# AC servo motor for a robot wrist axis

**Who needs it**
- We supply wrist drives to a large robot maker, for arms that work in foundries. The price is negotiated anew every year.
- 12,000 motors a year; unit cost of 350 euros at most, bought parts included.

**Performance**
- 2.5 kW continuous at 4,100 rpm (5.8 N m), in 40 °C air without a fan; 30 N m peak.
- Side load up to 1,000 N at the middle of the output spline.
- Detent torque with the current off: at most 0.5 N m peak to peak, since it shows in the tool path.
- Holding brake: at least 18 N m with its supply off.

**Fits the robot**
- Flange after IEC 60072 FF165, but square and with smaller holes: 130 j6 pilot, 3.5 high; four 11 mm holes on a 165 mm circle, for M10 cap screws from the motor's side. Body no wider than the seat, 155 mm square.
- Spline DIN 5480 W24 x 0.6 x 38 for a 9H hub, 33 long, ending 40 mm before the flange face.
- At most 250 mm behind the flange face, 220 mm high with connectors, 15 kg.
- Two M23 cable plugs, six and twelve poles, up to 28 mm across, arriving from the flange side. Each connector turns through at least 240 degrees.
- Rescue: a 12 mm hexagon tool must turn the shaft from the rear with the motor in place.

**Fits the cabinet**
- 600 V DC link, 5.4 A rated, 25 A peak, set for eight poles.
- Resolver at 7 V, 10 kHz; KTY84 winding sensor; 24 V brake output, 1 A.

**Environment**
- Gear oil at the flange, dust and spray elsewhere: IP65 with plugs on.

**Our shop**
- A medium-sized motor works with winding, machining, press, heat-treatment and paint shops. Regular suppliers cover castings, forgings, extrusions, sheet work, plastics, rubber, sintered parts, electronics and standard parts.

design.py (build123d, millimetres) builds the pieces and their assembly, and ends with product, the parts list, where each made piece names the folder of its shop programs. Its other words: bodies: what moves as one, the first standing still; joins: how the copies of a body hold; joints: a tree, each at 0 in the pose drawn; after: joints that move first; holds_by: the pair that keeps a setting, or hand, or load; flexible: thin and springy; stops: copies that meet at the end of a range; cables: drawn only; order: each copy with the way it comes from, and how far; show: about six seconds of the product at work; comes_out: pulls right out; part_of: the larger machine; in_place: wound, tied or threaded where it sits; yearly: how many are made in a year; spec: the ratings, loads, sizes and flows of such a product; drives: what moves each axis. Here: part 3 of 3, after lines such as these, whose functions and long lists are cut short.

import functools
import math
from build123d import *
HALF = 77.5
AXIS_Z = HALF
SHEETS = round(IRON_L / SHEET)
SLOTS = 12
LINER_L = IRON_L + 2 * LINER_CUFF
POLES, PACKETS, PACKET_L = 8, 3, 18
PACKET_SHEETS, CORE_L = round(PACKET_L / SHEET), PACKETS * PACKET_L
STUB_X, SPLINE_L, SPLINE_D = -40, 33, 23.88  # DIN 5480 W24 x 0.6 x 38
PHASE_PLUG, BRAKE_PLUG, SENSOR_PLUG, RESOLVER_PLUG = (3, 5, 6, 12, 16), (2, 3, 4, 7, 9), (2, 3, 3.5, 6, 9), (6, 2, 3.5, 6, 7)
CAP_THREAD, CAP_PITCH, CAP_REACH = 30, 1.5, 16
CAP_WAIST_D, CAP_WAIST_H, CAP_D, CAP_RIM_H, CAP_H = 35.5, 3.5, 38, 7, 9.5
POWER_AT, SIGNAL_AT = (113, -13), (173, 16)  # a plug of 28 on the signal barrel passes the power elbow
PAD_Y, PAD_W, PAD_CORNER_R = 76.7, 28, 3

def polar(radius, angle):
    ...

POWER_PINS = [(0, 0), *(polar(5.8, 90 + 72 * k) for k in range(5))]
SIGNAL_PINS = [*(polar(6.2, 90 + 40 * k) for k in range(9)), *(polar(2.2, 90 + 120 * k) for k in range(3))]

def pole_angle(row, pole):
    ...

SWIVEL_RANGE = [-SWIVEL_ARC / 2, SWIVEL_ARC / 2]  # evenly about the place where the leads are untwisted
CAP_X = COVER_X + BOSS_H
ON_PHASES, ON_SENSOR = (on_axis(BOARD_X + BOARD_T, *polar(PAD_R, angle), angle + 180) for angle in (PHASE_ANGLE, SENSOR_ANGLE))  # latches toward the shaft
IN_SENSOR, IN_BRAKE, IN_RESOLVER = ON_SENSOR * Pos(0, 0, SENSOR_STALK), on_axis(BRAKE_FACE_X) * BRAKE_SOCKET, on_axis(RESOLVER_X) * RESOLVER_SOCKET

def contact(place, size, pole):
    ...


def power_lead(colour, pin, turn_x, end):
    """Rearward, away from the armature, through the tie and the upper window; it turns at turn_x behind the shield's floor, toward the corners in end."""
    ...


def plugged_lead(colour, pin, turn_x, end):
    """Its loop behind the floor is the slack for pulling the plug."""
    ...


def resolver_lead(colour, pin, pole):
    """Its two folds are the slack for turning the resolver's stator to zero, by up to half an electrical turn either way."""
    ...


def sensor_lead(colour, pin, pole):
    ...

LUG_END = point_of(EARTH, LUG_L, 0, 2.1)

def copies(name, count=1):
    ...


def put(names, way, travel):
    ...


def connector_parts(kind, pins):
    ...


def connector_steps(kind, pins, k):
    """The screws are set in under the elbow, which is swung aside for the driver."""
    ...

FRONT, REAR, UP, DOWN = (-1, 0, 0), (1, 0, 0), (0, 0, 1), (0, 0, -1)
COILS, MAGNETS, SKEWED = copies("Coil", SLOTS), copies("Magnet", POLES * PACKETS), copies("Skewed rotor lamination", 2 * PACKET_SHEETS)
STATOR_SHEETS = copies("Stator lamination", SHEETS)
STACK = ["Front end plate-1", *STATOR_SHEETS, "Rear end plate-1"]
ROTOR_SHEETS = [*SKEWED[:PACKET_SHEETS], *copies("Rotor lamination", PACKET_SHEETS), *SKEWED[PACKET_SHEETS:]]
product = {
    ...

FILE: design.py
    "bodies": {
        "frame": ["Front shield-1"],
        "rotor": ["Shaft-1", *ROTOR_SHEETS, *MAGNETS, *copies("Balance disc", 2), "Shrink ring-1", "Bandage-1", "Front bearing inner ring-1", "Rear bearing inner ring-1",
                  "Shaft circlip-1", "Key-1", "Brake armature-1", "Tolerance ring-1", "Resolver rotor-1"],
        "power connector": connector_parts("Power", POWER_PINS),
        "signal connector": connector_parts("Signal", SIGNAL_PINS),
        "cap": ["Cap-1", "Cap O-ring-1"],
    },
    "joins": [
        *[[a, b, "weld"] for a, b in zip(STACK, STACK[1:])],  # laser seams along both grooves and the four valleys
        *[[a, b, "glue"] for a, b in zip(ROTOR_SHEETS, ROTOR_SHEETS[1:])],  # bonding varnish
        # Retaining compound takes the play out of the tabs. Each bond with a stack covers many sheets; few are named
        *[[ROTOR_SHEETS[k], "Shaft-1", "glue"] for k in (0, len(ROTOR_SHEETS) // 2, -1)],
        *[[name, ROTOR_SHEETS[k // POLES * PACKET_SHEETS + PACKET_SHEETS // 2], "glue"] for k, name in enumerate(MAGNETS)],
        ["Bandage-1", MAGNETS[POLES], "glue"],  # on all magnets
        ["Balance disc-1", ROTOR_SHEETS[0], "glue"],
        ["Balance disc-2", ROTOR_SHEETS[-1], "glue"],
        # Shrink ring, bearings and brake hub go on warm
        *[[name, "Shaft-1", "press"] for name in ("Shrink ring-1", "Front bearing inner ring-1", "Rear bearing inner ring-1", "Brake armature-1", "Tolerance ring-1")],
        ["Resolver rotor-1", "Tolerance ring-1", "press"],
        ["Key-1", "Shaft-1", "press"],
        *[[name, STATOR_SHEETS[SHEETS // 2], "glue"] for name in copies("Slot liner", SLOTS)],  # the stator is dipped in resin, which bonds all of its pieces and seals the stack
        *[[name, liner, "glue"] for name, liner in zip(copies("Slot wedge", SLOTS), copies("Slot liner", SLOTS))],
        *[[name, coil, "glue"] for name, coil in zip(copies("Phase separator", SLOTS), COILS)],
        ["End insulator-1", STATOR_SHEETS[0], "glue"],
        ["End insulator-2", STATOR_SHEETS[-1], "glue"],
        *[[name, "End insulator-2", "tie"] for name in COILS],  # each is wound round its tooth and both insulators
        *[[name, "Ring board-1", "solder"] for name in COILS],
        ["Ring board-1", "End insulator-2", "glue"],
        ["Phase socket-1", "Ring board-1", "solder"],
        ["Temperature sensor-1", "Ring board-1", "glue"],  # and along its separator
        *[[name, "Front shield-1", "press"] for name in ("Spring pin-1", "Spring pin-2", "Shaft seal-1")],
        *[[name, "Rear shield-1", "press"] for name in ("Spring pin-3", "Spring pin-4", "Dowel-1", "Power lead grommet-1")],
        *[[name, plate, "press"] for name, plate in zip(copies("Spring pin", 4), 2 * STACK[:1] + 2 * STACK[-1:])],
        ["Lead clip-1", "Rear shield-1", "clamp"],
        ["Resolver stator-1", "Resolver clamp-1", "clamp"],  # turned to zero first
        *[[f"{plug} plug-1", holder, "snap"] for plug, holder in (("Phase", "Phase socket-1"), ("Brake", "Brake magnet-1"), ("Sensor", "Temperature sensor-1"), ("Resolver", "Resolver stator-1"))],
        ["Signal lead grommet-1", "Rear housing-1", "press"],
    ],
    "joints": [
        {"name": "rotor", "type": "hinge", "on": "frame", "moves": "rotor", "at": [0, 0, AXIS_Z], "axis": [1, 0, 0]},
        {"name": "power swivel", "type": "hinge", "on": "frame", "moves": "power connector", "at": [*POWER_AT, AXIS_Z + PAD_Y], "axis": [0, 0, 1], "range": SWIVEL_RANGE, "after": {"signal swivel": -90},
         "holds_by": ["Power foot-1", "Power elbow-1"]},
        {"name": "signal swivel", "type": "hinge", "on": "frame", "moves": "signal connector", "at": [*SIGNAL_AT, AXIS_Z + PAD_Y], "axis": [0, 0, 1], "range": SWIVEL_RANGE, "holds_by": ["Signal foot-1", "Signal elbow-1"]},
        {"name": "cap", "type": "screw", "on": "frame", "moves": "cap", "at": [CAP_X, 0, AXIS_Z], "axis": [1, 0, 0], "pitch": CAP_PITCH, "range": [0, 2400], "comes_out": True, "holds_by": ["Cap O-ring-1", "Cover-1"]},
    ],
    "stops": [{"joint": f"{kind.lower()} swivel", "at": end, "between": [f"{kind} elbow-1", f"{kind} foot-1"]} for kind in ("Power", "Signal") for end in SWIVEL_RANGE],
    # Warm, the winding induces 184 V a phase at 4,100 rpm and gives 1.29 N m an ampere: 5.4 A leave 5.8 N m after losses, and the inverter's peak of 25 A gives 30 N m.
    # The stepped magnets cog by 0.2 N m from peak to peak; the brake holds 22 N m.
    "drives": [{"joint": "rotor", "by": ["Coil-1", "Magnet-1"], "rated": 5.8, "peak": 30, "speed": 4100 * 6, "brake": True}],
    # Supply, all from the robot's cabinet, which holds the fuses and the current limit, and whose stop circuit removes the torque and cuts the brake's 24 V:
    #   inverter, 600 V link, 5.4 A rated, 25 A peak: power pins, 1.5 mm2 leads U, V, W, phase plug, socket on the ring board, four coils a phase in parallel, star ring
    #   protective earth: power pin, 1.5 mm2 green and yellow lead, ring lug on a bare boss of the rear shield, with its own screw and spring washer;
    #     on to the stack and the front shield by the spring pins, which bite into holes drilled after the dip, and by the bare turned faces under the tie bolts
    #   brake output, 24 V 0.8 A: two power pins, red and blue 0.5 mm2 leads insulated for 600 V, brake plug, release coil; without current the brake holds
    #   resolver converter, 7 V 10 kHz 50 mA: six signal pins, 0.25 mm2 leads R1 R2 (excitation), S1 S3 (cosine), S2 S4 (sine), resolver plug
    #   temperature input, 2 mA: two signal pins, 0.25 mm2 leads, sensor plug, sensor behind two sleeves and the separator's film
    "cables": [
        *[plugged_lead(colour, pin, 169 + 3 * pole, contact(ON_PHASES, PHASE_PLUG, 2 - pole)) for pole, (colour, pin) in enumerate((("black", 0), ("brown", 1), ("grey", 2)))],
        power_lead("#9acd32", 5, LUG_END[0], [LUG_END]),
        *[plugged_lead(colour, pin, 161 + 2.5 * pole, contact(IN_BRAKE, BRAKE_PLUG, 1 - pole)) for pole, (colour, pin) in enumerate((("blue", 3), ("red", 4)))],
        *[resolver_lead(colour, pin, pole) for pole, (colour, pin) in enumerate((("orange", 7), ("white", 8), ("yellow", 9), ("blue", 0), ("black", 1), ("red", 2)))],
        *[sensor_lead(colour, pin, pole) for pole, (colour, pin) in enumerate((("brown", 4), ("grey", 5)))],
    ],

    # All screws but the earth screw go in with thread-locking compound, and a thin bead of anaerobic sealant runs round both end plates; neither is listed as a join
    # Each receptacle is wired on the bench, with its grommet, plugs and lug, all of which pass its hole in the wall. They are listed where they are pushed home
    "order": [
        {"group": "ring board", "steps": [{"put": ["Ring board-1"]}, put("Phase socket-1", REAR, 10)]},
        {"group": "stack", "steps": [{"put": STACK[:1]}, *[put(name, REAR, 5) for name in STACK[1:]]]},  # then welded, and both end plates turned
        {"group": "stator", "steps": [
            {"put": ["@stack"]},
            put(copies("Slot liner", SLOTS), REAR, LINER_L),
            put("End insulator-1", FRONT, 10),
            put("End insulator-2", REAR, 10),
            {"put": COILS, "in_place": "wound"},
            put(copies("Slot wedge", SLOTS), REAR, 76),
            put(copies("Phase separator", SLOTS), REAR, 83),
            put("@ring board", REAR, 10),
            put("Temperature sensor-1", REAR, 35)]},  # then dipped with its sockets and turned faces masked; the holes for the spring pins are drilled last
        {"group": "rear shield", "steps": [
            {"put": ["Rear shield-1"]},
            put(["Spring pin-3", "Spring pin-4"], FRONT, 20),
            put("Dowel-1", FRONT, 55),
            {"put": ["Lead clip-1"], "path": [[0, 0, 6], [-65, 0, 0]]},
            put("Housing O-ring-1", REAR, 30),
            put(["Rear bearing inner ring-1", "Rear bearing outer ring-1"], FRONT, 65),
            put("Brake shim-1", FRONT, 50),
            put("Brake magnet-1", FRONT, 50),
            put(copies("Brake screw", 4), REAR, 60)]},  # tightened crosswise to 3 N m; more would pinch the bearing in its seat
        {"group": "rotor", "steps": [  # the shaft stands on its stub in a nest, which takes every pressing from the rear, so that none goes through a bearing's balls
            {"put": ["Shaft-1"]},
            *[put(name, REAR, 180) for name in ("Balance disc-1", *ROTOR_SHEETS, "Balance disc-2", "Shrink ring-1")],
            *[put(name, (0, *polar(1, pole_angle(*divmod(k, POLES)))), 15) for k, name in enumerate(MAGNETS)],
            {"put": ["Bandage-1"], "in_place": "wound"},
            put("Key-1", DOWN, 15),
            put("Brake armature-1", REAR, 110),  # then balanced, with key and hub
            put(["Front bearing inner ring-1", "Front bearing outer ring-1"], FRONT, 80),
            put("@rear shield", REAR, 120),  # a sleeve presses on the bearing's inner ring
            put("Shaft circlip-1", REAR, 60),  # a feeler through the power connector's hole then proves the brake's gap
            put("Tolerance ring-1", REAR, 55),
            put(["Resolver rotor-1", "Resolver stator-1"], REAR, 55),
            put("Resolver clamp-1", REAR, 40),
            put(copies("Clamp screw", 4), REAR, 40),  # snug, until the resolver is set to zero
            *connector_steps("Power", POWER_PINS, 0),
            put("Brake plug-1", REAR, 30),
            put("Earth lug-1", REAR, 20),
            put("Earth washer-1", REAR, 20),
            put("Earth screw-1", REAR, 30)]},
        {"group": "rear housing", "steps": [{"put": ["Rear housing-1"]}, *connector_steps("Signal", SIGNAL_PINS, 1)]},
        {"group": "cover", "steps": [{"put": ["Cover-1"]}, put("Housing O-ring-2", FRONT, 15)]},
        {"group": "cap", "steps": [{"put": ["Cap-1"]}, put("Cap O-ring-1", FRONT, 20)]},
        {"put": ["Front shield-1"]},
        put("Bearing O-ring-1", REAR, 20),
        put(copies("Spring pin", 2), REAR, 20),
        put("@stator", REAR, 90),
        put("@rotor", REAR, 165),  # with the rear shield, on a guide; no lead runs between it and the stator
        put(copies("Tie bolt", 4), REAR, 135),
        put("Wave spring-1", FRONT, 65),
        put("Shim-1", FRONT, 65),
        put("Bore circlip-1", FRONT, 65),
        put("Phase plug-1", REAR, 50),  # the resolver's stator is then turned to the winding's zero, and its clamp tightened
        put("@rear housing", REAR, 60),
        put(copies("Housing screw", 4), REAR, 45),
        put("Sensor plug-1", REAR, 65),
        put("Resolver plug-1", UP, 10),
        put("@cover", REAR, 35),
        put(copies("Cover screw", 2), REAR, 25),
        put("@cap", REAR, 25),
        put("Shaft seal-1", FRONT, 60),
    ],
    "show": [
        {"move": {"power swivel": 90, "signal swivel": -90}, "seconds": 1.2},
        {"move": {"rotor": 1080}, "seconds": 2, "steady": True},
        {"move": {"rotor": 0, "power swivel": -60}, "seconds": 1.6},
        {"move": {"power swivel": 0, "signal swivel": 0}, "seconds": 1.2},
    ],
    "spec": {
        "grams": 13540,
        "size": [CAP_X + CAP_H - STUB_X, 2 * HALF, 197],
        "volts": 320,  # line to line, 185 a phase
        "watts": 2500,
        "ip": 65,  # with both plugs on
        "mates": [["Front shield-1", "PCD 165"]],
        "loads": [{"joint": "rotor", "newton_metres": 30}, {"on": "Shaft-1", "newtons": 1000, "way": [0, 0, -1], "at": [STUB_X + SPLINE_L / 2, 0, AXIS_Z]}],
    },
}
